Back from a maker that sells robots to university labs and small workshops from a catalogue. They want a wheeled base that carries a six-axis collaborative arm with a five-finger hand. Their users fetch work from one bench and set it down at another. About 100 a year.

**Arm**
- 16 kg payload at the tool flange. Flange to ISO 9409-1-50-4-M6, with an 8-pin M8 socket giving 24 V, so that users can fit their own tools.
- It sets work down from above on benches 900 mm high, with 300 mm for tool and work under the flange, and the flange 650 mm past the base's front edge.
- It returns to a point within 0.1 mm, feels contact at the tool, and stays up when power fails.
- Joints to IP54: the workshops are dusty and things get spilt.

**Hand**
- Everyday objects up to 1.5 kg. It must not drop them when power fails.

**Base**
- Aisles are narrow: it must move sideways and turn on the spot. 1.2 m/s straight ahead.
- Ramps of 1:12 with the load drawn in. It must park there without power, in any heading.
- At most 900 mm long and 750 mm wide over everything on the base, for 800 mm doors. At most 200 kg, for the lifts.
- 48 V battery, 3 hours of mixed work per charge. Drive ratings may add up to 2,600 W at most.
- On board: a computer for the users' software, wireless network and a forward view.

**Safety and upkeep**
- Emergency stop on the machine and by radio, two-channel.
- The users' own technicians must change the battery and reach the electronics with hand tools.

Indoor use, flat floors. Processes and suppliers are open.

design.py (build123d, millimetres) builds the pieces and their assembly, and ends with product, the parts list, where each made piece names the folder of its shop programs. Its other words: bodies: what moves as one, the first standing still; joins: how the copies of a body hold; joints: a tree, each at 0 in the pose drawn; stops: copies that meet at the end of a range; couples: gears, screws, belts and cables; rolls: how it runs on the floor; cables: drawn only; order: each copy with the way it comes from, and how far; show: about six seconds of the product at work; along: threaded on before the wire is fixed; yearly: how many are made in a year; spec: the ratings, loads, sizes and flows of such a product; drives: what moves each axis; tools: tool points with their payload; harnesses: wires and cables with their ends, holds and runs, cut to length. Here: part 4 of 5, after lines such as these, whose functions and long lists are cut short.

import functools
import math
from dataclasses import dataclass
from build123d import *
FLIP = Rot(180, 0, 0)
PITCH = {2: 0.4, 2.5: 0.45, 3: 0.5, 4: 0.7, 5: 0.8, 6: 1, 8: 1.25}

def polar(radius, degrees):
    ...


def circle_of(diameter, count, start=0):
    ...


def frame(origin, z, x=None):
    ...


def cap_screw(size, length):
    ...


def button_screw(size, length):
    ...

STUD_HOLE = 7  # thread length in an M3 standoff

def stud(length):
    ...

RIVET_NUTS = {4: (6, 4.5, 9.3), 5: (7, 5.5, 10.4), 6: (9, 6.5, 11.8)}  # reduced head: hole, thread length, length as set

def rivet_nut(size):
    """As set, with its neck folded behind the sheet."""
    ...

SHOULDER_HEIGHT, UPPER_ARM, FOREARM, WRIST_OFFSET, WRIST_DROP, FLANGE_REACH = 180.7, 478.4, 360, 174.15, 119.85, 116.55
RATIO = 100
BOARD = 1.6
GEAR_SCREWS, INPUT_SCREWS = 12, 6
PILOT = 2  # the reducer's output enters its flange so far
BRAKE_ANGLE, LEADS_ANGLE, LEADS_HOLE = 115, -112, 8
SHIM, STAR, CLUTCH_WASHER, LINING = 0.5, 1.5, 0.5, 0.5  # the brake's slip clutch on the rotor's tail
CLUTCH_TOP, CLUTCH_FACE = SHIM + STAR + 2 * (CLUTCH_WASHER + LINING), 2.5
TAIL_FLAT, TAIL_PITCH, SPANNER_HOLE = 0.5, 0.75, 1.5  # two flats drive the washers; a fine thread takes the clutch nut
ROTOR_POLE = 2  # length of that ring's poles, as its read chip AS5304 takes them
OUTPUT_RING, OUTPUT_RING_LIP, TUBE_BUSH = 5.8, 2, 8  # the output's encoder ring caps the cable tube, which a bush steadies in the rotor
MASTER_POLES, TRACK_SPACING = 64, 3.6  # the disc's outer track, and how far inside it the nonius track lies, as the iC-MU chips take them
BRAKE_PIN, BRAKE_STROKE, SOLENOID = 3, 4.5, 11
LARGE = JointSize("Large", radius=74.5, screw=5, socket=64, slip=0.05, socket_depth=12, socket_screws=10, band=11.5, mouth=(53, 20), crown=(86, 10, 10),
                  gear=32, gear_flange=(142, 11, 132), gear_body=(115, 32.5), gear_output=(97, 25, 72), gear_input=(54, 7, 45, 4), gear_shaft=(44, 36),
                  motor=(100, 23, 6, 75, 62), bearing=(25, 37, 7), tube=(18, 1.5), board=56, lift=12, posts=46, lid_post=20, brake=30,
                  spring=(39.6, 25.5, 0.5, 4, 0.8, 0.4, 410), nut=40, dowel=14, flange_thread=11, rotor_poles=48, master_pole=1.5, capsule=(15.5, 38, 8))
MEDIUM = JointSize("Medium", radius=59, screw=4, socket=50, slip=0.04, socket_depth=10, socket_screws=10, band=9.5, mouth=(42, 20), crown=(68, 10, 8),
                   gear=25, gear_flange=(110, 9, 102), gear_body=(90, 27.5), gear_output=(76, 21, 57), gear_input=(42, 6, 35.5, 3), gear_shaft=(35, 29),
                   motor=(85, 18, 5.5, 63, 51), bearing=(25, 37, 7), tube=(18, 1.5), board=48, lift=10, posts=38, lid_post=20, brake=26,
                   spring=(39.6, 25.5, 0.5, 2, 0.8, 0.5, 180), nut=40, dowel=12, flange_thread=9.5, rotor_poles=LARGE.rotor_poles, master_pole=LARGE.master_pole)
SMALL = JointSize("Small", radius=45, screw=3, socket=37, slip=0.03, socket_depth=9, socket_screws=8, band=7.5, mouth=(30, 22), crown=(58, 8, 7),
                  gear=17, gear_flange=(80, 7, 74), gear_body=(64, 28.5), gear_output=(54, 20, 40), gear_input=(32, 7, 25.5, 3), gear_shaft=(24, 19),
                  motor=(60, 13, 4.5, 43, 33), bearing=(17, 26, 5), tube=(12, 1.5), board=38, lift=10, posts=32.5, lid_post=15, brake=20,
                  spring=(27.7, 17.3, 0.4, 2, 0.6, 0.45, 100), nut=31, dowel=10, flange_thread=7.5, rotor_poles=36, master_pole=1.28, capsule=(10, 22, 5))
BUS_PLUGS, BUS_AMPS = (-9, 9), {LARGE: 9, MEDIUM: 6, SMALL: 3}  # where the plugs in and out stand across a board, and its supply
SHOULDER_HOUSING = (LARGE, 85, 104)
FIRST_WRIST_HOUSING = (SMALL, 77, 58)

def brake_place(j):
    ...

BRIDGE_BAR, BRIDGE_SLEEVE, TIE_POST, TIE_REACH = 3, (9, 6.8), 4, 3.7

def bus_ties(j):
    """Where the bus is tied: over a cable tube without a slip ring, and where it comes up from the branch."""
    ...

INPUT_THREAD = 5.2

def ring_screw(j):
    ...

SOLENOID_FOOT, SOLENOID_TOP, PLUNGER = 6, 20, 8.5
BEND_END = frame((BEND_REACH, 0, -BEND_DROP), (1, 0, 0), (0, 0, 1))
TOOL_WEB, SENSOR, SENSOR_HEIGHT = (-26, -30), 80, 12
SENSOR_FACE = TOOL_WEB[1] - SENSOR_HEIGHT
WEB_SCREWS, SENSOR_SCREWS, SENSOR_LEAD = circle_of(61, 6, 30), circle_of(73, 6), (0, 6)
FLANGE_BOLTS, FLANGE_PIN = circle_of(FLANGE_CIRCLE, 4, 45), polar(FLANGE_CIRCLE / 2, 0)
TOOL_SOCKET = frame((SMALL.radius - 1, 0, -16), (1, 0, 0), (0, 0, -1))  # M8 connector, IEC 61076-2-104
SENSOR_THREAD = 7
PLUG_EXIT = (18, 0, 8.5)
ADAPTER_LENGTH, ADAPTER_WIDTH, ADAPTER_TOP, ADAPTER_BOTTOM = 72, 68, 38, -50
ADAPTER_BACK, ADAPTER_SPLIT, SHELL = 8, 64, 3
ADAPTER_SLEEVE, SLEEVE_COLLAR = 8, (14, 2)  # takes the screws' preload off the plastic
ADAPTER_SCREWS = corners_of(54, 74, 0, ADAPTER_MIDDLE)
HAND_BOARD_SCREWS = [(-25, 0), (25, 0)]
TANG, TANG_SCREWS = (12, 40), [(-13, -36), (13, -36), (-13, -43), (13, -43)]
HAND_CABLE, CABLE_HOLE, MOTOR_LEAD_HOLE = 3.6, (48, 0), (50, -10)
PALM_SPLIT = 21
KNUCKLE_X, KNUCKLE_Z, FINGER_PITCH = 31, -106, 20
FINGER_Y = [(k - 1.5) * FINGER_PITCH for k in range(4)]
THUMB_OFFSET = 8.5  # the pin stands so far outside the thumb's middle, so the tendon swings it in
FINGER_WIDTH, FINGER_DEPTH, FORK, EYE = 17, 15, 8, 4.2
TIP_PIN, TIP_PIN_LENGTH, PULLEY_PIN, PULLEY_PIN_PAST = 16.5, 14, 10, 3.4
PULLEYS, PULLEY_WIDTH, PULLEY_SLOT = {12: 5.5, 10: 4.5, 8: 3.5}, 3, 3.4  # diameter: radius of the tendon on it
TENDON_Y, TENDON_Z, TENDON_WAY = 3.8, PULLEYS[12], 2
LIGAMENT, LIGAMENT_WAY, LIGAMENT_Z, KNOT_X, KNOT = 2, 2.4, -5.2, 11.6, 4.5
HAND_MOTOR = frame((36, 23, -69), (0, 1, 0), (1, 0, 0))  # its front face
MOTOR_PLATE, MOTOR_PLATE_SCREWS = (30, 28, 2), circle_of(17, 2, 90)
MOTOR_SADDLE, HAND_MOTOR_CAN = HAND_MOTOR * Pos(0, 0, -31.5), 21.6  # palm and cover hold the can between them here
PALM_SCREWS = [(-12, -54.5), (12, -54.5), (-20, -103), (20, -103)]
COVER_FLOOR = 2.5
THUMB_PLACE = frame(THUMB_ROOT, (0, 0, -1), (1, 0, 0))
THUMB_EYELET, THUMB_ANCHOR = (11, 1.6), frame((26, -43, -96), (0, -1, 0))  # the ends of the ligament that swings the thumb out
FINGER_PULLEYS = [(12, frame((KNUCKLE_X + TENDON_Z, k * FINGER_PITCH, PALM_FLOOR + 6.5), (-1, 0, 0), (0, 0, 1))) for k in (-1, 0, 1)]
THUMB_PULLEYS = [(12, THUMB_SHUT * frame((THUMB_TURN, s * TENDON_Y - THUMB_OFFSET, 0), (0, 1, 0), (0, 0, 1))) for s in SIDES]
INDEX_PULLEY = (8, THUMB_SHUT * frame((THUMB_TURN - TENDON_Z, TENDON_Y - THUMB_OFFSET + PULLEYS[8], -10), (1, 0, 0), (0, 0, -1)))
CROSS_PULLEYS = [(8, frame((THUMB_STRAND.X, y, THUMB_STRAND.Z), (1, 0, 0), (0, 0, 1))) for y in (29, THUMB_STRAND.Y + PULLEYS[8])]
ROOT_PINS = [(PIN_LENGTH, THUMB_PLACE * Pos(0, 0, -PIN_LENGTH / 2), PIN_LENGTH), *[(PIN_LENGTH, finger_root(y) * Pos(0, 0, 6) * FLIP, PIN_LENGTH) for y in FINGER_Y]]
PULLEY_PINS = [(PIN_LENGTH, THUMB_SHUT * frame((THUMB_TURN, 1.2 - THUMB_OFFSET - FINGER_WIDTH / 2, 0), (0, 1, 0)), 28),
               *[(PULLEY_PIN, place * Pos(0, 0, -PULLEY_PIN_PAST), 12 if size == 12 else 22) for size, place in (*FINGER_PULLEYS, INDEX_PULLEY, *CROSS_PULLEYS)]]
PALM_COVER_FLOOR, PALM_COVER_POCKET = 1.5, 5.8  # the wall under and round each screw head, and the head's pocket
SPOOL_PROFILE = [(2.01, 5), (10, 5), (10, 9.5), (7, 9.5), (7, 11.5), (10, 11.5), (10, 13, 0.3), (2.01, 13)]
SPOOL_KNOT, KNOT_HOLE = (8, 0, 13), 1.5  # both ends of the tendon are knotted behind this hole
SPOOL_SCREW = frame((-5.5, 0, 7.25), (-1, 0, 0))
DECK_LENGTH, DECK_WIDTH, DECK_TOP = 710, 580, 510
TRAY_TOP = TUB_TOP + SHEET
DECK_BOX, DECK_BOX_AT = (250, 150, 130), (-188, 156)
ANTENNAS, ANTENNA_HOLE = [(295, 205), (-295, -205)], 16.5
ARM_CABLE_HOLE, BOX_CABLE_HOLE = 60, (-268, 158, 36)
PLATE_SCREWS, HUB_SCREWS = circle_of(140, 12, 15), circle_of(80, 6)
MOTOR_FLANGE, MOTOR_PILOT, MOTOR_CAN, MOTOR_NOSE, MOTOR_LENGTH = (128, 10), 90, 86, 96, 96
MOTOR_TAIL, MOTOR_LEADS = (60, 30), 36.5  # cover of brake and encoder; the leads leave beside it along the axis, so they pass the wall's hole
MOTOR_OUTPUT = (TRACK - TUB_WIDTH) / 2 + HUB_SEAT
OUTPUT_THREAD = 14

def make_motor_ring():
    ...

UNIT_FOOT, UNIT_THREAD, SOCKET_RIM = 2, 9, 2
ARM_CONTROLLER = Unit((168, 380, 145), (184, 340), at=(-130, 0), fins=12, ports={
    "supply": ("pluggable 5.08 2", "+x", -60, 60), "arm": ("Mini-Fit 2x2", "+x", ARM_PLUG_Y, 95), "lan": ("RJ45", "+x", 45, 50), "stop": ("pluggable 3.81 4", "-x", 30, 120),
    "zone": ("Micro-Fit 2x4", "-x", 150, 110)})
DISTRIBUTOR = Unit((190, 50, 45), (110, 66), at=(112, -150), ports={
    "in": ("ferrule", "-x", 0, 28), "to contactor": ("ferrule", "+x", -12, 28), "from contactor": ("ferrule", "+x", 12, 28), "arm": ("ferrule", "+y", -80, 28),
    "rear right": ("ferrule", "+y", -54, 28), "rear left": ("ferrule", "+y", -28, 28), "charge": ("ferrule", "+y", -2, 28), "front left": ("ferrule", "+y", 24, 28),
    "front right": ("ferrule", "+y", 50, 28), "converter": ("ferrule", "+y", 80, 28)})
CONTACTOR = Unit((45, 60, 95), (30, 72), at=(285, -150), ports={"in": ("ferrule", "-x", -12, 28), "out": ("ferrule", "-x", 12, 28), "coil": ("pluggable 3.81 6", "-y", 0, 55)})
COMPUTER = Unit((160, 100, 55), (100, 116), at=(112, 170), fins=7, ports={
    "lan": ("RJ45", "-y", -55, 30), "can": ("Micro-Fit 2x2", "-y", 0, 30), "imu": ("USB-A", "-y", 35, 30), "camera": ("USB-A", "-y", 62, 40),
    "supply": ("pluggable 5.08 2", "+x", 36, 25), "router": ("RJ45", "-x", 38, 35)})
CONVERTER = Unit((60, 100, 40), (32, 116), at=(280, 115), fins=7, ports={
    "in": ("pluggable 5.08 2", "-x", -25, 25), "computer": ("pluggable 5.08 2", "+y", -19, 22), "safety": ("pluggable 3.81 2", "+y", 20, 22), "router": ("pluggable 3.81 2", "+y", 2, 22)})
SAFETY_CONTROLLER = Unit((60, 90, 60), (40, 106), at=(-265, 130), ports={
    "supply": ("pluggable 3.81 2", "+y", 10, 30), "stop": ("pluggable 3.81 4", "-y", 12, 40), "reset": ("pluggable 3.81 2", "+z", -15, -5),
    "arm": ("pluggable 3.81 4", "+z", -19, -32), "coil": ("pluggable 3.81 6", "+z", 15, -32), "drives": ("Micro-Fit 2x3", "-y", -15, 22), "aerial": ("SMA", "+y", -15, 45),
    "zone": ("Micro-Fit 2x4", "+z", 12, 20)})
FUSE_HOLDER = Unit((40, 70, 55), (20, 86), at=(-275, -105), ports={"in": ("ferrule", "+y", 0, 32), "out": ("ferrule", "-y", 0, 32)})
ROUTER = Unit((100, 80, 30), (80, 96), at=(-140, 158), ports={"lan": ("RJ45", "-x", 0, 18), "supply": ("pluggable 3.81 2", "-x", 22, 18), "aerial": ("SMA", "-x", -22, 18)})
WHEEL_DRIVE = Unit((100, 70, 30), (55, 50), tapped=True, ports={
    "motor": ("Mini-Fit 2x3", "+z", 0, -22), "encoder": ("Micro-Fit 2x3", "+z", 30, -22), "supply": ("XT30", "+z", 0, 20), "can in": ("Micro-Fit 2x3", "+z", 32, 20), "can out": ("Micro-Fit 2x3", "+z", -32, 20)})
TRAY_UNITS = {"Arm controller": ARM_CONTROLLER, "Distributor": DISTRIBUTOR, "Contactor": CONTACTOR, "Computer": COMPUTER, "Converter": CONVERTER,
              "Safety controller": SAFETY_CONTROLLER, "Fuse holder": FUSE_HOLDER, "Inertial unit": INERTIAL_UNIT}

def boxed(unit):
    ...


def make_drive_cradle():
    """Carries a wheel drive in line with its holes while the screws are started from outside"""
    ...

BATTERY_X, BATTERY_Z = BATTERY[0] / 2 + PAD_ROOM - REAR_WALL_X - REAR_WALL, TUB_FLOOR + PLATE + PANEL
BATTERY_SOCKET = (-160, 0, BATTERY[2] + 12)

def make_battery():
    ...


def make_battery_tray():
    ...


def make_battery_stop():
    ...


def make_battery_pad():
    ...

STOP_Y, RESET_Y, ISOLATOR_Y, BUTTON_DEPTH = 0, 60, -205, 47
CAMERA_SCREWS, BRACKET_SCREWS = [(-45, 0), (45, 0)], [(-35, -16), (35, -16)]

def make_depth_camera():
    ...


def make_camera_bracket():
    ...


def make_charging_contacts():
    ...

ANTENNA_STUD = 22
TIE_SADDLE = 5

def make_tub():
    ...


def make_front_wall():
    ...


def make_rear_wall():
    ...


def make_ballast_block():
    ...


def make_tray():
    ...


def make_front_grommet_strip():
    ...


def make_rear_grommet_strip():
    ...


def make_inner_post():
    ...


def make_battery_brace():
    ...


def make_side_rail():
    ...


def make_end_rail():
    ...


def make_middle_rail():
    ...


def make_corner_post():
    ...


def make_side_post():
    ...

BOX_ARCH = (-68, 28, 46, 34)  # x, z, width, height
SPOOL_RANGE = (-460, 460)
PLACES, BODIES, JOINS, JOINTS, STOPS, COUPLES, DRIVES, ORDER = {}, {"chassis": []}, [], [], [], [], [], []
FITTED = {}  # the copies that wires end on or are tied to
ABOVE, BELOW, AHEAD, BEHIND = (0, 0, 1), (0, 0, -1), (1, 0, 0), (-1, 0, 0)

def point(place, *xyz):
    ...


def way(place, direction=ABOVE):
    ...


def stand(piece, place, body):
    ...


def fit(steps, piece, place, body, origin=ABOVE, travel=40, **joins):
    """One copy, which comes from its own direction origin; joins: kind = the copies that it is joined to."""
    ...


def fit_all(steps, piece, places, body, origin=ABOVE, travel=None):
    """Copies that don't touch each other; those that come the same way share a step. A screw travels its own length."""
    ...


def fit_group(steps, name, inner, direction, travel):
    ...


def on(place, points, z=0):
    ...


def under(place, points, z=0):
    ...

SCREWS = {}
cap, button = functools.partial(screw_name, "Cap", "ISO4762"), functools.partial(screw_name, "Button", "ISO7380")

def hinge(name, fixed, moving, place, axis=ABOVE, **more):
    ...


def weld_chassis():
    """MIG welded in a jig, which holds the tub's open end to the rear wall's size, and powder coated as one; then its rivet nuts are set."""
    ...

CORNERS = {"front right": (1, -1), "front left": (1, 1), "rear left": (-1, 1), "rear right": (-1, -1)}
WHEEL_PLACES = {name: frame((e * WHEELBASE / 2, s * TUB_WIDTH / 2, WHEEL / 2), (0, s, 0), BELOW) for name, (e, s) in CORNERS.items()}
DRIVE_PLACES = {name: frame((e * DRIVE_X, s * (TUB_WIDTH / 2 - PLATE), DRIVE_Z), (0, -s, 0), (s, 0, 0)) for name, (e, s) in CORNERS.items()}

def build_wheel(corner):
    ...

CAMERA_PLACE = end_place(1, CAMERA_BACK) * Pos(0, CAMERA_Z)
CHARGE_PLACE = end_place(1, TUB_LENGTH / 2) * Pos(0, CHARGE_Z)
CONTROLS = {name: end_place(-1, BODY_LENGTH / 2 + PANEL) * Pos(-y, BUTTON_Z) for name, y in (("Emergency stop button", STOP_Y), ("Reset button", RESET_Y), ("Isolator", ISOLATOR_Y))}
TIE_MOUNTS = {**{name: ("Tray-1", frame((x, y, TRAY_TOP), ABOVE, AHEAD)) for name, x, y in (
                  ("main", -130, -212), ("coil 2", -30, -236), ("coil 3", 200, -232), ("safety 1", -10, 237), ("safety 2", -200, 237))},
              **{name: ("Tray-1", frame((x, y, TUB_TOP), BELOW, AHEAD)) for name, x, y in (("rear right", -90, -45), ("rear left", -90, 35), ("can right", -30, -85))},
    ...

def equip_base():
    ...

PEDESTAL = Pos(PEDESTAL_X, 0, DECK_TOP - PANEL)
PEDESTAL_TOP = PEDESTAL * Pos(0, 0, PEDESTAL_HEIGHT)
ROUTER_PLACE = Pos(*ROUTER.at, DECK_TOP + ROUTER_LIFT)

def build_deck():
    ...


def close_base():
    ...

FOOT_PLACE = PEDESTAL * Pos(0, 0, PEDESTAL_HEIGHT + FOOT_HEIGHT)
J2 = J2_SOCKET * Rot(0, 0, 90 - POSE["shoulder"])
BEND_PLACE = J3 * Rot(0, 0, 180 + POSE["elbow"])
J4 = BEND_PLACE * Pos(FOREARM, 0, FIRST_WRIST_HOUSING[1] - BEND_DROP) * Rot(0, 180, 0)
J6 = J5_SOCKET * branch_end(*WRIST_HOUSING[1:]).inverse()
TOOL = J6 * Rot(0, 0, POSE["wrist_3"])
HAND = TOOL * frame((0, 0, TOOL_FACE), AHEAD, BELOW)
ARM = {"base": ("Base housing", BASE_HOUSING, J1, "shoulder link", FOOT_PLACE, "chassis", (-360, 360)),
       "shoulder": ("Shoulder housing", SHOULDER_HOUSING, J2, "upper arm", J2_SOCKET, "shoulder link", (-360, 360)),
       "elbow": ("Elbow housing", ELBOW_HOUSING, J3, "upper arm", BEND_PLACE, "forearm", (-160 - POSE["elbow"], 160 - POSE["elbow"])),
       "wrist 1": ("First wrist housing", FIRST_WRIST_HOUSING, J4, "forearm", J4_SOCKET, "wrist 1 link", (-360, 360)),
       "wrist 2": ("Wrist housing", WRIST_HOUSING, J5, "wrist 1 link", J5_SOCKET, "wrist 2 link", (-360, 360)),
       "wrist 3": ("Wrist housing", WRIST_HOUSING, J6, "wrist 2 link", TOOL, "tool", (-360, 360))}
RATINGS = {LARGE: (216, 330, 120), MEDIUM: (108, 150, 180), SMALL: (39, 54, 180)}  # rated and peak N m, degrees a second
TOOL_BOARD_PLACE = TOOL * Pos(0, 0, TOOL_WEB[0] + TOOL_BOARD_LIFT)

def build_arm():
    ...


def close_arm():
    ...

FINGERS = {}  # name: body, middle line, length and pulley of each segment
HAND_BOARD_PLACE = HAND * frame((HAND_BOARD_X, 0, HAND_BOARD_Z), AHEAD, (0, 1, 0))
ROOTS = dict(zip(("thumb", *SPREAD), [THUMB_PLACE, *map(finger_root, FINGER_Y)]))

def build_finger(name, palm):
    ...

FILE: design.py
def build_hand():
    steps, drive, motor = [], [], HAND * HAND_MOTOR
    palm = fit(steps, "Palm", HAND, "tool")
    for size, place in THUMB_PULLEYS:
        fit(steps, f"Tendon pulley {size}", HAND * place, "tool", AHEAD, 20)
    for size, place in (*FINGER_PULLEYS, INDEX_PULLEY, *CROSS_PULLEYS):
        steps.append({"put": [stand(f"Tendon pulley {size}", HAND * place, "tool")], "path": [way(HAND, (0, 0, 20)), way(HAND, (-35, 0, 0))]})
    for length, place, reach in PULLEY_PINS:
        fit(steps, "Pulley pin" if length == PULLEY_PIN else "Finger pin", HAND * place, "tool", travel=reach + 10, press=palm)
    unit = [stand("Hand gearmotor", motor, "tool"), stand("Hand gearmotor shaft", motor, "spool")]
    drive.append({"put": unit})
    fit(drive, "Hand motor plate", motor, "tool", travel=20)
    fit_all(drive, cap(2.5, 6), on(motor, MOTOR_PLATE_SCREWS, MOTOR_PLATE[2]), "tool")
    fit(drive, "Tendon spool", motor, "spool", travel=15)
    fit(drive, "Set screw, thread lock", motor * SPOOL_SCREW, "spool", travel=10)
    fit_group(steps, "hand drive", drive, way(HAND, BEHIND), 40)
    hinge("grip", "tool", "spool", motor, range=list(SPOOL_RANGE))
    DRIVES.append({"joint": "grip", "by": unit, "rated": 0.8, "peak": 1.5, "speed": 720, "brake": True})
    for name, (_, pin, reach) in zip(ROOTS, ROOT_PINS):
        finger = build_finger(name, palm)
        fit_group(steps, name, finger, finger[0]["from"], 16)
        fit(steps, "Finger pin", HAND * pin, "tool", travel=reach + 2, press=palm)
    fit(ORDER, "Hand adapter", HAND, "tool", AHEAD, 15)
    face = HAND * frame((0, 0, 0), AHEAD, (0, 1, 0))
    fit_all(ORDER, "Adapter sleeve", on(face, FLANGE_BOLTS), "tool", travel=17)
    fit_all(ORDER, cap(6, 18), on(face, FLANGE_BOLTS, ADAPTER_BACK + SLEEVE_COLLAR[1]), "tool")
    fit(ORDER, "Hand grommet", HAND * Pos(*CABLE_HOLE, ADAPTER_TOP), "tool", travel=10)
    fit(ORDER, "Hand board", HAND_BOARD_PLACE, "tool", travel=50)
    fit_all(ORDER, "Tapping screw", on(HAND_BOARD_PLACE, HAND_BOARD_SCREWS, BOARD), "tool", travel=11)
    fit(steps, "Palm cover", HAND, "tool", BEHIND, 20)
    fit_all(steps, "Tapping screw", under(face, PALM_SCREWS, PALM_SPLIT - PALM_COVER_FLOOR), "tool", travel=11)
    fit_group(ORDER, "hand", steps, way(HAND, AHEAD), 50)
    fit_all(ORDER, "Tapping screw", on(face, TANG_SCREWS, PALM_SPLIT + COVER_FLOOR), "tool", travel=11)
    fit(ORDER, "Tool plug", TOOL * TOOL_SOCKET, "tool", travel=12)
    fit(ORDER, "Adapter cover", HAND, "tool", AHEAD, 10)
    fit_all(ORDER, "Tapping screw", on(face, ADAPTER_SCREWS, ADAPTER_SPLIT + COVER_FLOOR), "tool", travel=11)


weld_chassis()
equip_base()
for wheel_corner in CORNERS:
    build_wheel(wheel_corner)
build_deck()
build_arm()
build_hand()
close_arm()
close_base()


# ================================================================ WIRING
HARNESSES, CORDS = [], []
PAIR = (("+48V", "red"), ("GND", "black"))
LOW_PAIR = (("+24V", "orange"), ("GND", "black"))
ARM_BUS = (*PAIR, ("ARM_A", "white"), ("ARM_B", "blue"))
TOOL_BUS = (*LOW_PAIR, ("TOOL_A", "white"), ("TOOL_B", "blue"))
PHASES = (("U", "brown"), ("V", "black"), ("W", "grey"))
CAN = (("CAN_H", "yellow"), ("CAN_L", "green"), ("CAN_GND", "black"))
DRIVE_STOP = (("HALT", "white"), ("STO1", "violet"), ("STO2", "grey"))
# A loop over the tool board lets the tool end be held 60 off the wrist while its plug is worked
TOOL_LOOP = [(-5, 4, -17), (-10, 16, -13), (-21, 17, -12), (-28, 5, -12), (-22, -4, -12.5), (-9, -4, -16)]
FREE_LENGTHS = {  # from end to hold to end
    "Battery": [135], "Isolator in": [125], "Isolator out": [230, 180], "Contactor in": [43], "Contactor out": [43], "Arm supply": [115], "Charge": [435],
    "Converter": [110, 130], "Computer supply": [80], "Safety supply": [370, 200, 97], "Drive supply front right": [230], "Wheel motor front right": [90],
    "Wheel encoder front right": [95], "Drive supply front left": [325], "Wheel motor front left": [90], "Wheel encoder front left": [100],
    "Drive supply rear left": [310, 230], "Wheel motor rear left": [90], "Wheel encoder rear left": [95], "Drive supply rear right": [230, 220],
    "Wheel motor rear right": [90], "Wheel encoder rear right": [100], "CAN rear left": [230], "CAN rear right": [315], "CAN front right": [220, 275],
    "CAN front left": [320], "CAN computer": [205], "Stop button": [128], "Reset button": [118], "Arm stop": [125], "Contactor coil": [230, 340, 240, 125],
    "Arm network": [115], "Camera": [205], "Inertial unit": [195], "Router network": [155, 285], "Router supply": [475, 265], "Stop aerial": [185, 320, 187],
    "Router aerial": [480], "Motor base": [74], "Brake base": [33], "Motor shoulder": [74], "Brake shoulder": [33], "Motor elbow": [64], "Brake elbow": [27],
    "Motor wrist 1": [55], "Brake wrist 1": [21], "Motor wrist 2": [55], "Brake wrist 2": [21], "Motor wrist 3": [55], "Brake wrist 3": [21],
    "Arm zone": [58], "Slip ring base": [56], "Slip ring shoulder": [56], "Slip ring wrist 1": [40], "Slip ring wrist 2": [33], "Slip ring wrist 3": [33],
    "Arm cable": [75, 740, 102], "Bus to shoulder": [26, 12, 158], "Bus to elbow": [26, 12, 441, 12, 26], "Bus to wrist 1": [51, 528, 12, 24],
    "Bus to wrist 2": [128, 12, 24], "Bus to wrist 3": [128, 12, 24], "Bus to tool": [90, 100], "Tool socket": [21], "Force sensor": [22], "Hand": [85, 33],
    "Hand motor": [60]}


def end(copy, by, place, **more):
    """z is the way out and x the row of pins."""
    return {"on": copy, "by": by, "at": point(place), "out": way(place), "row": way(place, AHEAD), **more}


def port(piece, name, copy=1, unit=None, place=None):
    unit = unit or TRAY_UNITS[piece]
    kind, place = unit.ports[name][0], (place or Pos(*unit.at, TRAY_TOP)) * unit.port(name) * Pos(0, 0, SOCKET_RIM)
    return end(f"{piece}-{copy}", kind, place, **({"pitch": 8} if kind == "ferrule" else {"keyed": "coding pins and labels"}))


def drive_port(corner, name):
    return port("Wheel drive", name, list(CORNERS).index(corner) + 1, WHEEL_DRIVE, DRIVE_PLACES[corner])


def control(name, pitch, high=0):
    return end(name + " contacts-1", "ferrule", CONTROLS[name] * Pos(0, high, -BUTTON_DEPTH) * FLIP, pitch=pitch)


def harness(name, after, first, via, second, bundle=4, cover=None, holds=None, strips=(), **content):
    """One run between two ends; via: points, and the names of tie mounts, holds or strips."""
    holds, lengths = dict(holds or {}), iter(FREE_LENGTHS.get(name, ()))
    run = ["a", next(lengths, 0)]
    for stop in via:
        if isinstance(stop, str) and stop in TIE_MOUNTS:
            place = TIE_MOUNTS[stop][1]
            holds[stop] = {"tie": FITTED[stop], "at": point(place, 0, 0, TIE_SADDLE + bundle / 2), "along": way(place, AHEAD)}
        run += [stop, next(lengths, 0)] if isinstance(stop, str) else [list(stop)]
    HARNESSES.append({"name": name, "after": after, "ends": {"a": first, "b": second, **dict(strips)}, "holds": holds,
                      "runs": [{"via": run + ["b"], **({"cover": cover} if cover else {})}], **content})


def wires(nets, size, amps, start=1):
    return [[net, f"a.{pin}", f"b.{pin}", f"{size} {colour}", amps] for pin, (net, colour) in enumerate(nets, start)]


def ready_made(kind, diameter, amps=0.1):
    return [{"kind": kind, "d": diameter, "from": "a", "to": "b", "amps": amps}]


def wire_base():
    step, heavy = "@rear panel", wires(PAIR, "AWG10 silicone", 45)
    harness("Battery", step, end("Battery-1", "SB50", Pos(BATTERY_X, 0, BATTERY_Z) * Pos(BATTERY_SOCKET) * Rot(0, 0, 90), after="Battery-1"), [(-272, -5, 340)], port("Fuse holder", "in"), wires=heavy)
    harness("Isolator in", step, port("Fuse holder", "out"), [(-268, -180, 372), (-282, -203, 404)], control("Isolator", 7, -6), wires=heavy)
    harness("Isolator out", step, control("Isolator", 7, 6), [(-260, -212, 425), (-195, -212, 370), "main", (-45, -207, 350), (-20, -165, 360)], port("Distributor", "in"), 10.6, wires=heavy)
    harness("Contactor in", step, port("Distributor", "to contactor"), [], port("Contactor", "in"), wires=heavy)
    harness("Contactor out", step, port("Contactor", "out"), [], port("Distributor", "from contactor"), wires=heavy)
    harness("Arm supply", step, port("Distributor", "arm"), [(22, -75, 378)], port("Arm controller", "supply"), wires=wires(PAIR, "AWG14 silicone", 12))
    harness("Charge", step, port("Distributor", "charge"), [(118, -55, 350), (175, 0, 250), (225, 0, 115)], end("Charging contacts-1", "ferrule", CHARGE_PLACE * Pos(0, 0, -10) * FLIP, pitch=8),
            wires=wires(PAIR, "AWG14 silicone", 15))
    harness("Converter", step, port("Distributor", "converter"), [(208, -75, 350), "converter", (214, 65, 355)], port("Converter", "in"), wires=wires(PAIR, "AWG18", 3.5))
    harness("Computer supply", step, port("Converter", "computer"), [(248, 202, 357)], port("Computer", "supply"), wires=wires(LOW_PAIR, "AWG18", 2.5))
    harness("Safety supply", step, port("Converter", "safety"), [(280, 232, 348), (160, 244, 343), "safety 1", "safety 2", (-255, 222, 355)], port("Safety controller", "supply"), 3.2,
            wires=wires(LOW_PAIR, "AWG22", 0.5))
    feeds = {"rear right": [(55, -70, 350), (20, -48, 312), "rear right", (-205, -75, 298)], "rear left": [(82, -60, 355), (40, 25, 312), "rear left", (-205, 70, 298)],
             "front left": [(140, -60, 355), (170, 10, 310), (222, 90, 290)], "front right": [(164, -75, 352), (178, -55, 312), (222, -90, 290)]}
    for k, (corner, (e, s)) in enumerate(CORNERS.items(), 1):
        power, signal = [WHEEL_PLACES[corner] * Rot(0, 0, angle) * frame((MOTOR_LEADS, 0, MOTOR_TAIL[1] - MOTOR_LENGTH), BELOW, (0, 1, 0)) for angle in (180, 215)]
        harness(f"Drive supply {corner}", step, port("Distributor", corner), feeds[corner], drive_port(corner, "supply"), 5.8, wires=wires(PAIR, "AWG16 silicone", 11))
        harness(f"Wheel motor {corner}", f"Wheel motor-{k}", end(f"Wheel motor-{k}", "lead", power, pitch=2.2), [], drive_port(corner, "motor"), cover="sleeve",
                wires=wires(PHASES, "AWG16 PTFE", 9) + wires((("BRAKE+", "red"), ("BRAKE-", "blue")), "AWG22 PTFE", 0.4, 4))
        harness(f"Wheel encoder {corner}", f"Wheel motor-{k}", end(f"Wheel motor-{k}", "lead", signal, pitch=1), [], drive_port(corner, "encoder"), cover="grey braid",
                wires=wires((("+5V", "red"), ("0V", "black"), ("CLOCK+", "green"), ("CLOCK-", "yellow"), ("DATA+", "white"), ("DATA-", "blue")), "AWG26 PTFE", 0.1))
    chain = [(port("Safety controller", "drives"), [(-274, 34, 335), (-240, 75, 292)], "rear left"),
             (drive_port("rear left", "can out"), [(-255, 0, 280)], "rear right"),
             (drive_port("rear right", "can out"), [(-170, -105, 292), "can right", (160, -108, 290)], "front right"),
             (drive_port("front right", "can out"), [(270, 0, 280)], "front left")]
    for source, via, corner in chain:
        harness(f"CAN {corner}", step, source, via, drive_port(corner, "can in"), 4.2, "twisted", wires=wires(CAN + DRIVE_STOP, "AWG24", 0.1))
    harness("CAN computer", step, drive_port("front left", "can out"), [(170, 85, 295), (125, 75, 335)], port("Computer", "can"), 3, "twisted", wires=wires(CAN, "AWG24", 0.1))
    channels = wires((("STOP1", "yellow"), ("STOP1_BACK", "white"), ("STOP2", "violet"), ("STOP2_BACK", "grey")), "AWG22", 0.1)
    harness("Stop button", step, control("Emergency stop button", 4), [(-278, 15, 400)], port("Safety controller", "stop"), wires=channels)
    harness("Reset button", step, control("Reset button", 6), [(-298, 75, 425), (-291, 108, 436)], port("Safety controller", "reset"), wires=wires((("RESET", "blue"), ("RESET_BACK", "white")), "AWG22", 0.1))
    harness("Arm stop", step, port("Safety controller", "arm"), [(-275, 70, 447)], port("Arm controller", "stop"), wires=channels)
    zone = [(f"{signal}{channel}{leg}", colour) for signal, colours in (("DRAWN_IN", ("green", "blue")), ("ROLLING", ("orange", "brown")))
            for channel, colour in enumerate(colours, 1) for leg in ("", "_BACK")]
    harness("Arm zone", step, port("Safety controller", "zone"), [], port("Arm controller", "zone"), cover="braid", wires=wires(zone, "AWG24", 0.1))
    harness("Contactor coil", step, port("Safety controller", "coil"), [(-242, 70, 425), (-224, 0, 402), "coil 1", (-224, -200, 380), (-190, -238, 350), "coil 2", "coil 3", (270, -222, 375)],
            port("Contactor", "coil"), 4.2, "braid",
            wires=wires((("COIL+", "violet"), ("COIL-", "black"), ("PRECHARGE+", "orange"), ("PRECHARGE-", "brown"), ("MIRROR", "yellow"), ("MIRROR_BACK", "white")), "AWG24", 0.3))
    harness("Arm network", step, port("Computer", "lan"), [(38, 58, 375)], port("Arm controller", "lan"), cables=ready_made("Cat6", 5))
    harness("Camera", step, end("Depth camera-1", "USB-C", CAMERA_PLACE * FLIP), [(215, 15, 398)], port("Computer", "camera"), cables=ready_made("USB cable", 4, 0.6))
    harness("Inertial unit", step, port("Inertial unit", "usb"), [(250, 25, 356), (175, 40, 366)], port("Computer", "imu"), cables=ready_made("USB cable", 3.5))
    router = functools.partial(port, "Router", unit=ROUTER, place=ROUTER_PLACE)
    x, y, _ = BOX_CABLE_HOLE
    harness("Router network", "@deck", port("Computer", "router"), [(-50, 203, 388), "lan", (-225, 203, 415), (x + 2, y + 15, 455), (x + 5, y, 503)], router("lan"), 5, cables=ready_made("Cat6", 5))
    harness("Router supply", "@deck", port("Converter", "router"), [(265, 222, 372), (150, 236, 400), (-30, 212, 430), "router", (-225, 200, 442), (x + 6, y + 10, 503)], router("supply"), 3.2,
            wires=wires(LOW_PAIR, "AWG22", 0.3))
    studs = [end(f"Antenna base-{k}", "lead", Pos(*at, DECK_TOP - ANTENNA_STUD) * FLIP) for k, at in enumerate(ANTENNAS, 1)]
    harness("Stop aerial", "@deck", studs[0], [(255, 235, 442), "aerial 1", "aerial 2", (-270, 240, 395)], port("Safety controller", "aerial"), 2.8, cables=ready_made("coax", 2.8))
    harness("Router aerial", "@deck", studs[1], [(-292, -170, 460), (-285, 0, 462), (x - 3, y - 45, 465), (x, y - 9, 503)], router("aerial"), cables=ready_made("coax", 2.8))


def bus_tie(joint, side):
    _, (j, *_), place, *_ = ARM[joint]
    return {"tie": FITTED[joint]["bridge"], "at": point(place, *bus_ties(j)[side], j.bridge_top + TIE_POST / 2), "along": way(place)}


def pair_end(joint):
    """The RS-485 pair stays twisted up to the board's edge; its last 40 to the plug bend as single wires."""
    _, (j, *_), place, link, *_ = ARM[joint]
    return {"by": "strip", "body": link, "at": point(place, *bus_ties(j)["branch"], j.bridge_top - 10), "along": way(place)}


def ring_leads(joint):
    """A slip ring's leads: those that go down the cable tube, and those that leave its spindle under the lid."""
    _, (j, *_), place, _, socket, *_ = ARM[joint]
    case, spindle = FITTED[joint]["slip_ring"]
    return end(case, "lead", socket * Pos(0, 0, j.tube_end - j.capsule[1]) * FLIP, pitch=j.capsule[2] / 4), end(spindle, "lead", place * Pos(0, 0, j.bridge_top), pitch=j.capsule[2] / 4)


def through_tube(joint):
    """From the output flange along the axis to the tie over the tube."""
    _, (j, *_), place, *_ = ARM[joint]
    return [point(place, 0, 0, z) for z in (-j.socket_depth, j.hub)] + [joint + " tube"]


def through_branch(joint):
    """From the branch past the board's flat to the tie there."""
    _, (j, *_), place, *_ = ARM[joint]
    return [point(place, bus_ties(j)["branch"][0] + 0.06 * j.radius, 0, j.carrier_top), joint + " strip", joint + " branch"]


def wire_arm():
    def plug(joint, ref, **more):
        return {"board": FITTED[joint]["board"], "ref": ref, **more}

    def bus(name, after, first, via, second, size, amps, cover="braid", supply="+48V", holds=()):
        """Two fine-stranded supply wires, and beside them the RS-485 line as a twisted pair of its own."""
        ties = {f"{joint} {side}": bus_tie(joint, side) for joint in ARM for side in ("tube", "branch") if f"{joint} {side}" in via}
        strips = {stop: pair_end(stop.removesuffix(" strip")) for stop in via if isinstance(stop, str) and stop.endswith(" strip")}
        start, stop = (via[k] if strips and via[k] in list(strips) else side for k, side in ((1, "a"), (-2, "b")))
        cores = [[net, str(pin), str(pin), colour, 0.1] for pin, (net, colour) in enumerate(ARM_BUS[2:], 3)]
        tails = [[net, f"{a}.{pin}", f"{b}.{pin}", f"AWG22 flex PTFE {colour}", load] for a, b in (("a", start), (stop, "b")) if a != b for net, pin, _, colour, load in cores]
        harness(name, after, first, via, second, 4.6, cover, ties | dict(holds), strips, wires=wires(((supply, "red"), ARM_BUS[1]), size + " flex PTFE", amps) + tails,
                cables=[{"kind": "2xAWG22 twisted pair, flex PTFE", "d": 2.3, "from": start, "to": stop, "cores": cores}])

    def relief(copy, j, socket):
        return {"relief": {"by": copy, "at": point(socket, 0, 0, -j.socket_depth), "along": way(socket)}}

    for joint, (_, (j, *_), place, *_) in ARM.items():
        step, lead = FITTED[joint]["board"], place * Rot(0, 0, LEADS_ANGLE) * Pos(j.leads, 0, j.stack_end + j.motor[2]) * Rot(0, 0, 90)
        size, amps = {LARGE: ("AWG14 PTFE", 13.5), MEDIUM: ("AWG16 PTFE", 9), SMALL: ("AWG20 PTFE", 3.3)}[j]
        over = point(place, -8, -j.board - 6, j.board_z + 10) if j is LARGE else point(lead, 0, 0, 30)
        harness(f"Motor {joint}", step, end(FITTED[joint]["stator"], "lead", lead, pitch=2.1), [over], plug(joint, "J3", fitted_in_place=True),
                cover="sleeve", wires=wires(PHASES, size, amps))
        harness(f"Brake {joint}", step, end(FITTED[joint]["solenoid"], "lead", place * brake_place(j) * Pos(0, 0, SOLENOID_TOP), pitch=2), [], plug(joint, "J4"),
                wires=wires((("+12V", "red"), ("BRAKE", "blue")), "AWG26 PTFE", 0.2))
    into, out = functools.partial(plug, ref="J1", keyed="white housing", fitted_in_place=True), functools.partial(plug, ref="J2", keyed="black housing", fitted_in_place=True)
    # The five joints that turn twice round carry the bus through slip rings, so no wire twists there; the elbow twists it 160 degrees each way in 540.
    for joint in ("base", "shoulder"):
        bus(f"Slip ring {joint}", FITTED[joint]["bridge"], ring_leads(joint)[1], [], into(joint), "AWG18", BUS_AMPS[LARGE], None)
    for joint in ("wrist 1", "wrist 2", "wrist 3"):
        harness(f"Slip ring {joint}", FITTED[joint]["bridge"], out(joint), [], ring_leads(joint)[1],  # no longer than a pair's untwisted end
                wires=wires(PAIR, "AWG22 flex PTFE", BUS_AMPS[SMALL]) + wires(ARM_BUS[2:], "AWG22 flex PTFE", 0.1, 3))
    # The arm's cable hangs from the base joint and goes down the pedestal as that is set on; it is tied and plugged through the open side of the base.
    bus("Arm cable", "@base joint", {**port("Arm controller", "arm"), "fitted_in_place": True}, ["arm", (120, -120, 445), (185, -25, 455), point(PEDESTAL), point(PEDESTAL_TOP), "relief"],
        ring_leads("base")[0], "AWG18", BUS_AMPS[LARGE], holds=relief("Base strain relief-1", LARGE, FOOT_PLACE))
    bus("Bus to shoulder", "@shoulder joint", out("base"), through_branch("base")[::-1] + through_tube("shoulder")[:-1], ring_leads("shoulder")[0], "AWG18", BUS_AMPS[LARGE])
    bus("Bus to elbow", "@elbow joint", out("shoulder"), [*through_branch("shoulder")[::-1], point(J2, UPPER_ARM / 2, 0, SHOULDER_HOUSING[1]), *through_branch("elbow")], into("elbow"),
        "AWG18", BUS_AMPS[MEDIUM])
    fused = out("elbow", keyed="Micro-Fit, where the inlet is JST VH")
    bus("Bus to wrist 1", "@wrist 1 joint", fused, [*through_tube("elbow")[::-1], point(BEND_PLACE * BEND_END), point(J4, 80, 0, FIRST_WRIST_HOUSING[1]), *through_branch("wrist 1")],
        into("wrist 1"), "AWG22", BUS_AMPS[SMALL], supply="+48V_FUSED>+48V")
    for first, second in (("wrist 1", "wrist 2"), ("wrist 2", "wrist 3")):
        bus(f"Bus to {second}", f"@{second} joint", ring_leads(first)[0], through_tube(first)[-2::-1] + through_branch(second), into(second), "AWG22", BUS_AMPS[SMALL])
    tool, hand = ({ref: {"board": board, "ref": ref} for ref in ("J1", "J2", "J3")} for board in ("Tool board-1", "Hand board-1"))
    bus("Bus to tool", "Strain relief-1", ring_leads("wrist 3")[0], ["relief", *[point(TOOL, *at) for at in TOOL_LOOP]], {**tool["J1"], "fitted_in_place": True}, "AWG22", 0.7,
        holds=relief("Strain relief-1", SMALL, TOOL))
    harness("Tool socket", "Tool board-1", {**tool["J2"], "fitted_in_place": True}, [], end("Tool socket-1", "lead", TOOL * TOOL_SOCKET * Pos(0, 0, -8) * FLIP * Rot(0, 0, 90), pitch=1.2), wires=wires(TOOL_BUS, "AWG26 PTFE", 1))
    harness("Force sensor", "Tool board-1", end("Force sensor-1", "lead", TOOL * Pos(*SENSOR_LEAD, TOOL_WEB[1]), pitch=0.75), [point(TOOL_BOARD_PLACE, 0, 10, 5)], tool["J3"],
            wires=wires((("+3V3", "red"), ("GND", "black"), ("SCK", "yellow"), ("MISO", "green"), ("MOSI", "blue"), ("CS", "white")), "AWG30 PTFE", 0.05))
    grip = {"grommet": {"by": "Hand grommet-1", "at": point(HAND, *CABLE_HOLE, ADAPTER_TOP - SHELL / 2), "along": way(HAND)}}
    harness("Hand", "Tool plug-1", end("Tool socket-1", "M8 8", TOOL * TOOL_SOCKET * frame(PLUG_EXIT, AHEAD), drawn="Tool plug-1"), [point(HAND, 28, 0, 57), "grommet"], {**hand["J1"], "fitted_in_place": True},
            holds=grip, cables=[{"kind": "4x0.14 cable", "d": HAND_CABLE, "from": "a", "to": "b",
                                 "cores": [[net, pin, str(k), colour, 1 if k < 3 else 0.1] for k, (pin, (net, colour)) in enumerate(zip("5812", TOOL_BUS), 1)]}])
    harness("Hand motor", "@hand", end("Hand gearmotor-1", "lead", HAND * HAND_MOTOR * Rot(0, 0, -55) * frame((HAND_MOTOR_CAN / 2, 0, -38), AHEAD, ABOVE), pitch=0.9), [point(HAND, *MOTOR_LEAD_HOLE, -45)], hand["J2"],
            wires=wires((("M+", "red"), ("M-", "black")), "AWG26 PTFE", 0.7) + wires((("+3V3", "orange"), ("GND", "brown"), ("ENC_A", "yellow"), ("ENC_B", "green")), "AWG26 PTFE", 0.02, 3)
            + wires((("+24V", "violet"), ("BRAKE", "blue")), "AWG26 PTFE", 0.07, 7))


def round_pulley(body, size, place, angles):
    """Points of a cord that lies on a pulley, at these angles about its z."""
    turn = 90 if angles[-1] > angles[0] else -90
    return [[body, point(place, *polar(PULLEYS[size], a), 0), way(place, (*polar(1, a + turn), 0))] for a in angles]


def string_hand():
    """One tendon of braided polyethylene leaves the spool, runs out and back through each finger and returns to the spool. Every turn of it is
    on a ball bearing; at a joint it goes once round, so its lever stays the same. A ligament of elastic cord runs along the back of each finger,
    stretched by a fifth and knotted in every segment; another swings the thumb out."""
    def in_palm(pulley, *angles):
        return round_pulley("tool", pulley[0], HAND * pulley[1], angles)

    def strand(name, y):
        segments = FINGERS[name]
        stops = [[segments[0][0], point(segments[0][1], FORK, y, TENDON_Z), way(segments[0][1], AHEAD)]]
        for (parent, before, length, _), (child, after, _, size) in zip(segments, segments[1:]):
            stops += round_pulley(parent, size, before * Pos(length, y - 0.3) * Rot(90, 0, 0), (90, 0, -80))
            stops += round_pulley(child, size, after * Pos(0, y + 0.3) * Rot(90, 0, 0), (180, 90))
        return stops

    def loop(name):
        body, tip, _, size = FINGERS[name][-1]
        back = [[owner, at, [-v for v in along]] for owner, at, along in reversed(strand(name, TENDON_Y))]
        return strand(name, -TENDON_Y) + round_pulley(body, size, tip * Pos(TIP_PIN, 0, PULLEYS[size]), (-90, 0, 90)) + back

    motor, (drum, low), (_, high) = HAND * HAND_MOTOR, *SPOOL_PROFILE[3:5]
    tendon = [["spool", point(motor, drum + 0.3, 0, (low + high) / 2), way(HAND, BELOW)],
              *in_palm(CROSS_PULLEYS[0], -90, -190), *in_palm(CROSS_PULLEYS[1], -10, 90), *in_palm(THUMB_PULLEYS[0], -90, 0)]
    onward = [in_palm(THUMB_PULLEYS[1], 0, -90) + in_palm(INDEX_PULLEY, -90, 0, 90), *[in_palm(pulley, -90, 0, 90) for pulley in FINGER_PULLEYS],
              [["tool", point(HAND, KNUCKLE_X + TENDON_Z, FINGER_Y[-1] + TENDON_Y, KNUCKLE_Z), way(HAND)], ["spool", point(motor, SPOOL_KNOT[0], 0, high - 0.4), way(HAND)]]]
    for (name, segments), next_stops in zip(FINGERS.items(), onward):
        tendon += loop(name) + next_stops
        stops = [[body, point(place, x, 0, LIGAMENT_Z), way(place, AHEAD)] for body, place, length, _ in segments for x in (1, KNOT_X, length - 1)]
        CORDS.append({"d": LIGAMENT, "finish": "black rubber", "through": stops[1:-1]})
    body, knuckle, *_ = FINGERS["thumb"][0]
    CORDS.append({"d": LIGAMENT, "finish": "black rubber", "through": [
        [body, point(knuckle, THUMB_EYELET[0], THUMB_OFFSET + THUMB_EYELET[1], 2), way(knuckle, BELOW)],
        [body, point(knuckle, THUMB_EYELET[0] - 2.5, THUMB_OFFSET + 5, -4), way(knuckle, (-0.7, 0.7, 0))],
        ["tool", point(HAND * THUMB_PLACE, -3, 9, -3), way(HAND, BEHIND)], ["tool", point(Pos(way(HAND, (4, 0, 0))) * HAND * THUMB_ANCHOR, 0, 0, 3), way(HAND, BEHIND)],
        ["tool", point(HAND * THUMB_ANCHOR, 0, 0, -2), way(HAND * THUMB_ANCHOR, BELOW)]]})
    CORDS.append({"d": 0.6, "finish": "white plastic", "through": tendon})


# A loose service lead hangs outside, from the deck box along the upper arm to the hand
SERVICE_LEAD = [("chassis", Pos(*DECK_BOX_AT, DECK_TOP), (DECK_BOX[0] / 2 - 5, 0, 20), AHEAD), ("chassis", PEDESTAL, (-175, 215, 130), (0.3, 0.2, 0.9)),
                ("chassis", PEDESTAL, (0, 125, 340), (0.8, 0, 0.6)), ("upper arm", J2, (110, 68, 135), AHEAD), ("upper arm", J2, (245, 20, 142), AHEAD),
                ("upper arm", J2, (270, 138, 140), (0, 1, 0)), ("wrist 2 link", J6, (30, 52, 130), BELOW), ("wrist 2 link", J6, (36, 48, 35), BELOW), ("tool", J6, (46, 28, -35), BELOW),
                ("tool", HAND, (15, 18, ADAPTER_TOP + 2), (0.6, 0, -0.8))]
# Another lies on the deck, from the box's side opening to the rear edge
DECK_LEAD = [("chassis", Pos(*DECK_BOX_AT, DECK_TOP), at, along) for at, along in (
    ((BOX_ARCH[0], -70, 16), (0, -1, 0)), ((-115, -122, 7), (-0.9, -0.4, 0)), ((-160, -180, 2.5), (-0.1, -1, 0)))]
for lead in (SERVICE_LEAD, DECK_LEAD):
    CORDS.append({"d": 4.5, "finish": "#c8c6c0 plastic", "through": [[body, point(place, *at), way(place, along)] for body, place, at, along in lead]})
wire_base()
wire_arm()
string_hand()


# ================================================================ PIECES: material, finish, what is bought
STEEL, ALU, CASTING = "mild steel S235", "aluminium 6061-T6", "aluminium A356"
BLACK, DARK, GREY, SILVER, LID_BLUE, GLOVE = "#18191b paint", "#3a3b3c paint", "#8f8c8a paint", "anodised aluminium", "#b4d2e6 paint", "#2f6fb5 plastic"
PIECES = {}


def made(material, finish, *names):
    for name in names:
        PIECES[name] = {"folder": name.lower().replace(" ", "_"), "material": material, "finish": finish}


def bought(name, sold_as, material, finish, grams, **more):
    PIECES[name] = {"bought": sold_as, "material": material, "finish": finish, "grams": grams, **more}

def threads(size, points, start, end, male=False, pitch=None):
    return [{"male": male, "d": size, "pitch": pitch or PITCH[size], "from": [x, y, start], "to": [x, y, end]} for x, y in points]


MIDDLE = [(0, 0)]
made(STEEL, BLACK, "Tub", "Front wall", "Rear wall", "Ballast block", "Tray", "Motor ring", "Drive cradle", "Battery tray", "Battery stop", "Battery brace", "Corner post", "Side post", "Inner post", "Side rail", "End rail", "Middle rail",
     "Side panel", "Panel hook", "Front panel", "Rear panel", "Side band", "End band", "Corner plate", "Camera bracket", "Deck box hood", "Deck box side", "Battery hatch")
made(ALU, BLACK, "Deck plate", "Deck skin")
made(ALU, "#8a8886 paint", "Side badge")
made(ALU, DARK, "Pedestal foot", "Pedestal tube", "Pedestal head")
made("structural steel S355", "zinc steel", *[f"{side} wheel plate {hand}" for side in ("Outer", "Inner") for hand in ("left", "right")])
made(ALU, "aluminium", "Wheel hub", "Roller core", "Hand motor plate", "Tendon spool")
made("TPU", "#3b3532 plastic", "Roller tread")
made("hardened shaft steel", "bright steel", "Roller axle")  # sold ground to h6, with a skin of 60 HRC
made("foam", "black foam", "Battery pad")
made("acrylic", "#0c0c10 plastic", "Camera window")  # smoked
made(CASTING, GREY, "Base housing", "Shoulder housing", "Elbow housing", "First wrist housing", "Wrist housing", "Elbow bend")
made(ALU, SILVER, "Arm foot", "Shoulder collar", "Upper arm tube", "Upper arm end", "Elbow collar", "Forearm tube", "Forearm end", "Tool housing", "Tool flange")
made("PA12", "#1b1b1c plastic", "Hand adapter", "Adapter cover")
made("PA12", GLOVE, "Palm", "Palm cover", "Finger knuckle", "Thumb knuckle", "Finger phalanx", "Fingertip")
made("rubber EPDM", "black rubber", "Knuckle pad")
for diameter in PULLEYS:
    bought(f"Tendon pulley {diameter}", f"U-groove pulley with ball bearing, bore 3, {diameter} across, 3 wide", "bearing steel", "bright steel", round(diameter ** 2 / 95, 1))
made("FR4", "green", "Tool board", "Hand board")
GEAR_GRAMS = {LARGE: (2450, 800, 350), MEDIUM: (1070, 370, 160), SMALL: (520, 190, 80)}
MOTOR_DATA = {LARGE: (3.4, 640, 240), MEDIUM: (1.9, 425, 145), SMALL: (0.62, 158, 58)}  # N m without end, grams of stator and rotor
SPRING_GRAMS = {LARGE: 11, MEDIUM: 5.7, SMALL: 2.3}
SLIP_RINGS = {LARGE: (15, 16, 7), SMALL: (5, 4, 2)}  # amps, grams of case and spindle
for j in RATINGS:
    size = j.name + " "
    made("aluminium 7075-T6", "aluminium", size + "output flange")
    made(ALU, "aluminium", size + "bearing carrier", size + "cable tube")
    made("steel C45", "blackened steel", size + "rotor shaft", size + "clutch nut")
    PIECES[size + "rotor shaft"]["threads"] = threads(j.bearing[0], MIDDLE, j.carrier_top + j.tail, j.carrier_top + CLUTCH_TOP, True, TAIL_PITCH)
    PIECES[size + "clutch nut"]["threads"] = threads(j.bearing[0], MIDDLE, j.tail, j.nut_seat, False, TAIL_PITCH)
    PIECES[size + "socket pin"] = {"bought": f"ISO2338 {j.screw}x{j.dowel}"}
    made("PA12", "white plastic", size + "tie bridge")
    made("spring steel", "steel", size + "brake star")
    made("PA12", LID_BLUE, size + "lid")
    made("foam", "#9fb4c4 foam", size + "lid gasket")
    made("rubber EPDM", "black rubber", size + "flat ring")
    made("foam", "black foam", size + "sponge ring")  # closed-cell EPDM
    made("acetal (POM)", "black plastic", size + "slide ring")
    made("FR4", "green", size + "joint board")
    reducer_name = f"strain wave reducer, light hollow unit {j.gear}, {RATIO} to 1, with crossed roller bearing"
    bought(size + "reducer circular spline", reducer_name, "alloy steel", "grey steel", GEAR_GRAMS[j][0])
    bought(size + "reducer flexspline output", reducer_name, "bearing steel", "bright steel", GEAR_GRAMS[j][1],
           threads=threads(j.screw, circle_of(j.gear_output[2], GEAR_SCREWS), -PILOT, 2 * j.screw - PILOT))
    bought(size + "reducer wave generator", reducer_name, "alloy steel", "bright steel", GEAR_GRAMS[j][2],
           threads=threads(j.gear_input[3], circle_of(j.gear_input[2], INPUT_SCREWS), j.hub, j.hub - INPUT_THREAD))
    motor_name = f"frameless torque motor {j.motor[0]} x {j.motor[1]}, bore {j.motor[4]}, {MOTOR_DATA[j][0]} N m, 48 V"
    bought(size + "motor stator", motor_name, "electrical steel", "copper", MOTOR_DATA[j][1])
    bought(size + "motor rotor", motor_name, "neodymium magnets on steel", "nickel", MOTOR_DATA[j][2])
    for race in ("inner", "outer"):
        PIECES[f"{size}rotor bearing {race} ring"] = {"bought": "BEARING " + {17: "6803", 25: "6805"}[j.bearing[0]]}
    bought(size + "disc spring", "disc spring {0} x {1} x {2}, {3} nested, free cone {4}, {6} N as fitted".format(*j.spring), "spring steel", "blackened steel", SPRING_GRAMS[j])
made("PA12", "white plastic", "Tall tie bridge")
for j in (LARGE, SMALL):
    size = j.name + " "
    made("spring steel", "steel", size + "clutch washer")
    made("phenolic laminate", "#6b4a2b plastic", size + "clutch lining")
    bought(size + "brake shim", f"inner-ring shim {j.bearing[0]} x {SHIM}", "spring steel", "steel", round(0.018 * j.bearing[0], 1))
    bought(size + "tube bush", f"high-speed polymer plain bush {j.tube[0]} x {j.tube[0] + 2} x {TUBE_BUSH}, E10 pressed in, dry to 4 m/s", "PEEK", "black plastic", round(0.04 * j.tube[0], 1))
    ring_name = f"capsule slip ring {j.capsule[0]} x {j.capsule[1]}, gold on gold, 2 x {SLIP_RINGS[j][0]} A and one RS-485 pair, with leads, the pair twisted"
    bought(size + "slip ring case", ring_name, "stainless steel 304", "steel", SLIP_RINGS[j][1])
    bought(size + "slip ring spindle", ring_name, "stainless steel 304", "steel", SLIP_RINGS[j][2])
    bought(size + "rotor encoder ring", f"incremental magnetic encoder ring, bore {j.bearing[0] + 3}, {j.rotor_poles} axial poles of {ROTOR_POLE}", "bonded ferrite", "black", round(0.06 * j.bearing[0], 1))
    bought(size + "output encoder ring", f"absolute magnetic encoder ring on a set screw hub, bore {j.tube[0]}, ferrite nonius tracks, {MASTER_POLES} axial master poles of {j.master_pole}",
           "aluminium", "black", round(0.6 * j.tube[0], 1),
           threads=[{"male": False, "d": 3, "pitch": PITCH[3], "from": point(ring_screw(j), 0, 0, 1.5), "to": point(ring_screw(j), 0, 0, -4)}])
bought("Strain relief", "split nylon strain relief bush, hole 8, cable 4", "PA6", "black plastic", 0.4)
bought("Base strain relief", "split nylon strain relief bush, hole 8, cable 4.6", "PA6", "black plastic", 0.4)
for nut_size, (_, nut_thread, nut_length) in RIVET_NUTS.items():
    bought(f"Rivet nut M{nut_size}", f"blind rivet nut M{nut_size}, reduced head, sheet 0.5-3, steel", "zinc steel", "zinc steel", round(nut_size ** 3 / 64, 1),
           threads=threads(nut_size, MIDDLE, nut_thread - nut_length, -nut_length), set=True)
bought("Brake solenoid", f"pull solenoid 12 V 2 W, stroke {BRAKE_STROKE}, with return spring and hardened pin", "zinc steel", "zinc steel", 14)
bought("Brake pin", PIECES["Brake solenoid"]["bought"], "hardened steel", "steel", 2)
for length in (10, 12, 15, 20, 30):
    bought(f"Standoff M3x{length}", f"male-female hexagon standoff M3 x {length} + {stud(length)}", "brass", "nickel", 0.2 * length,
           threads=threads(3, MIDDLE, 0, -stud(length), True) + threads(3, MIDDLE, length, length - STUD_HOLE))
for length in (5, 7):
    bought(f"Cable bush {length}", f"nylon cable bush, hole {LEADS_HOLE}, panel {length}", "PA6", "white plastic", 0.1)
bought("Force sensor", "six-axis force torque sensor 160 N 10 N m, 3.3 V, SPI", "aluminium", "aluminium", 130,
       threads=threads(4, SENSOR_SCREWS, SENSOR_FACE, SENSOR_FACE + SENSOR_THREAD) + threads(4, WEB_SCREWS, TOOL_WEB[1], TOOL_WEB[1] - SENSOR_THREAD))
bought("Tool socket", "M8 panel socket, 8 pins", "brass", "nickel", 5, threads=threads(8, MIDDLE, 0, -8, True, 1) + threads(8, MIDDLE, 2, 7, True, 1))
bought("Tool plug", "M8 angled plug, 8 pins", "PA6", "#c8c6c0 plastic", 6, threads=threads(8, MIDDLE, 2, 7.5, False, 1))
bought("Board spacer", "spacer sleeve 3.2 x 6 x 3", "aluminium", "aluminium", 0.2)
bought("Adapter sleeve", "flanged compression limiter sleeve 6.4 x 8 x 8, flange 14", "steel", "zinc steel", 3)
bought("Router spacer", "spacer sleeve 4.3 x 8 x 5", "aluminium", "aluminium", 0.5)
bought("Hand grommet", "rubber grommet, hole 8, panel 3", "rubber", "black rubber", 0.4)
bought("Tie mount", "self-adhesive cable tie mount 19 x 19", "PA6", "white plastic", 0.8)
bought("Deck grommet", "rubber grommet, hole 36, panel 11.5", "rubber", "black rubber", 6)
bought("Pedestal grommet", "rubber grommet, hole 60, panel 10", "rubber", "black rubber", 10)
bought("Front grommet strip", "rubber grommet strip for sheet 2, 750 long", "rubber", "black rubber", 9)
bought("Rear grommet strip", "rubber grommet strip for sheet 2, 258 long", "rubber", "black rubber", 3)
bought("Hand gearmotor", "planetary gear motor 22 mm, 24 V 15 W, 84 to 1, 0.8 N m, with magnetic encoder and spring-applied 0.03 N m holding brake", "steel", "steel", 128, threads=threads(2.5, MOTOR_PLATE_SCREWS, 0, -5))
bought("Hand gearmotor shaft", PIECES["Hand gearmotor"]["bought"], "steel", "bright steel", 2)
bought("Needle bearing", "drawn cup needle bearing HK0810-RS, 8 x 12 x 10, greased", "bearing steel", "bright steel", 3)
bought("Thrust washer", "plain thrust washer, PTFE on steel, 8.2 x 16 x 1", "steel", "grey steel", 1.1)
bought("Wheel motor", "brushless servo gear motor 48 V 500 W, planetary 25 to 1, 36 N m at the output, with encoder and spring-applied 1 N m holding brake", "steel", "black paint", 3700)
bought("Wheel motor output", PIECES["Wheel motor"]["bought"], "steel", "bright steel", 1100, threads=threads(6, HUB_SCREWS, MOTOR_OUTPUT, MOTOR_OUTPUT - OUTPUT_THREAD))
bought("Wheel drive", "servo drive 48 V 15 A, 30 A peak, CANopen, with halt input, two-channel safe torque off and brake output", "aluminium", "#2a4f8a paint", 300, threads=threads(4, WHEEL_DRIVE.screws, 0, UNIT_THREAD))
bought("Battery", "LiFePO4 battery pack 48 V 30 Ah with BMS protection and thermistor", "ABS", "#24303c plastic", 15000)
bought("Arm controller", "DC arm controller 48 V 600 W with two-channel stop input, stop category 1, output fused 10 A", "aluminium", "#b9bcbf paint", 4300)
bought("Distributor", "fused distribution block 48 V 60 A, a live and a switched rail", "PA6", "grey plastic", 450)
bought("Contactor", "two-pole DC contactor 48 V 60 A, coil 24 V with suppressor, mirror contact, precharge relay and 47 ohm resistor", "PA6", "#d8d8d4 plastic", 470)
bought("Computer", "fanless industrial computer 24 V 60 W with CAN", "aluminium", "#4a4d52 paint", 1300)
bought("Converter", "DC-DC converter 48 V to 24 V 150 W, three fused outputs", "aluminium", "aluminium", 420)
bought("Safety controller", "safety controller 24 V 3 W, two channels, category 3, with timed outputs, CAN and the receiver of a radio stop button", "PA6", "#e6c21e plastic", 300)
bought("Fuse holder", "two-pole fuse holder with 50 A 80 V fuses", "PA6", "grey plastic", 180)
bought("Inertial unit", "inertial measurement unit, USB 5 V 0.5 W", "aluminium", "#c8641e paint", 40)
bought("Router", "wireless router 24 V 7 W", "aluminium", "#4a4d52 paint", 280)
bought("Depth camera", "depth camera, USB 5 V 3 W", "aluminium", "#141414 paint", 115, threads=threads(4, CAMERA_SCREWS, 0, 8))
bought("Charging contacts", "docking contact block, two poles, 58 V 15 A, with blocking diode", "PA6", "#77787a plastic", 90)
bought("Antenna", "dome antenna 54, 2.4 and 5 GHz, M16 stud", "ASA", "white plastic", 45)
bought("Antenna base", PIECES["Antenna"]["bought"], "zinc", "#222222 paint", 70, threads=threads(16, MIDDLE, 0, -ANTENNA_STUD, True, 1.5))
bought("Antenna nut", "panel nut M16 x 1.5", "brass", "nickel", 9, threads=threads(16, MIDDLE, 0, 5, False, 1.5))
bought("Panel nut", "panel nut M22 x 1.5", "PA6", "black plastic", 2, threads=threads(22, MIDDLE, 0, 5, False, 1.5))
for device, sold_as, colour, contacts, contact_grams in (
        ("Emergency stop button", "emergency stop button 22 mm, 40 mm head, twist release", "#c8201e plastic", "clip-on switch block, two NC contacts", 28),
        ("Reset button", "push button 22 mm", "#1e5ac8 plastic", "clip-on switch block, one NO contact", 20),
        ("Isolator", "isolator handle, 22 mm mount", "#303030 plastic", "clip-on two-pole isolator switch 48 V 63 A", 110)):
    bought(device, sold_as, "PA6", colour, 28, threads=threads(22, MIDDLE, 0, -14, True, 1.5))
    bought(device + " contacts", contacts, "PA6", "grey plastic", contact_grams)
bought("Wing screw", "wing screw M6 x 16 with collar", "stainless steel 304", "chrome", 24, threads=threads(6, MIDDLE, 0, -16, True))
PIECES.update({name: {"bought": f"{standard} M{size}x{length}"} for name, (standard, size, length) in SCREWS.items()})
for bright in (button(4, 10), button(5, 8), button(5, 12), button(5, 16), button(6, 12), button(6, 25), cap(3, 8), cap(8, 35)):
    PIECES[bright]["finish"] = "zinc steel"
PIECES.update({name: {"bought": sold_as} for name, sold_as in (("Foot pin", "ISO2338 8x20"), ("Flange pin", "ISO2338 6x12"), ("Finger pin", "ISO2338 3x16"), ("Fingertip pin", "ISO2338 3x14"),
               ("Pulley pin", "ISO2338 3x10"), ("Lock nut", "ISO7040 M5"), ("Clinch nut", "CLINCH M5"), ("Tapping screw", "TAPPING 2.9x9.5"), ("Set screw, thread lock", "ISO4026 M3x4"))})


def copies(name, piece):
    return [place * piece for place in PLACES[name]]


if __name__ == "__main__":
    assembly = Compound(children=[
        *copies("Tub", make_tub()),  # Tub
        *copies("Battery tray", make_battery_tray()),  # Battery tray
        *copies("Battery stop", make_battery_stop()),  # Battery stop
        *copies("Battery brace", make_battery_brace()),  # Battery brace
        *copies("Motor ring", make_motor_ring()),  # Motor ring
        *copies("Drive cradle", make_drive_cradle()),  # Drive cradle
        *copies("Front wall", make_front_wall()),  # Front wall
        *copies("Rear wall", make_rear_wall()),  # Rear wall
        *copies("Ballast block", make_ballast_block()),  # Ballast block
        *copies("Cap screw M8x14, thread lock", cap_screw(8, 14)),  # Cap screw M8x14, thread lock
        *copies("Tray", make_tray()),  # Tray
        *copies("Corner post", make_corner_post()),  # Corner post
        *copies("Side post", make_side_post()),  # Side post
        *copies("Side rail", make_side_rail()),  # Side rail
        *copies("Inner post", make_inner_post()),  # Inner post
        *copies("End rail", make_end_rail()),  # End rail
        *copies("Middle rail", make_middle_rail()),  # Middle rail
        *copies("Rivet nut M4", rivet_nut(4)),  # Rivet nut M4
        *copies("Rivet nut M5", rivet_nut(5)),  # Rivet nut M5
        *copies("Rivet nut M6", rivet_nut(6)),  # Rivet nut M6
        *copies("Front grommet strip", make_front_grommet_strip()),  # Front grommet strip
        *copies("Rear grommet strip", make_rear_grommet_strip()),  # Rear grommet strip
        *copies("Wheel drive", boxed(WHEEL_DRIVE)),  # Wheel drive
        *copies("Button screw M4x10, thread lock", button_screw(4, 10)),  # Button screw M4x10, thread lock
        *copies("Charging contacts", make_charging_contacts()),  # Charging contacts
        *copies("Button screw M4x14", button_screw(4, 14)),  # Button screw M4x14
        *copies("Battery pad", make_battery_pad()),  # Battery pad
        *copies("Battery", make_battery()),  # Battery
        *copies("Camera bracket", make_camera_bracket()),  # Camera bracket
        *copies("Depth camera", make_depth_camera()),  # Depth camera
        *copies("Button screw M4x8, thread lock", button_screw(4, 8)),  # Button screw M4x8, thread lock
        *copies("Cap screw M4x12", cap_screw(4, 12)),  # Cap screw M4x12
        *copies("Arm controller", boxed(ARM_CONTROLLER)),  # Arm controller
        *copies("Distributor", boxed(DISTRIBUTOR)),  # Distributor
        *copies("Contactor", boxed(CONTACTOR)),  # Contactor
        *copies("Computer", boxed(COMPUTER)),  # Computer
        *copies("Converter", boxed(CONVERTER)),  # Converter
        *copies("Safety controller", boxed(SAFETY_CONTROLLER)),  # Safety controller
        *copies("Fuse holder", boxed(FUSE_HOLDER)),  # Fuse holder
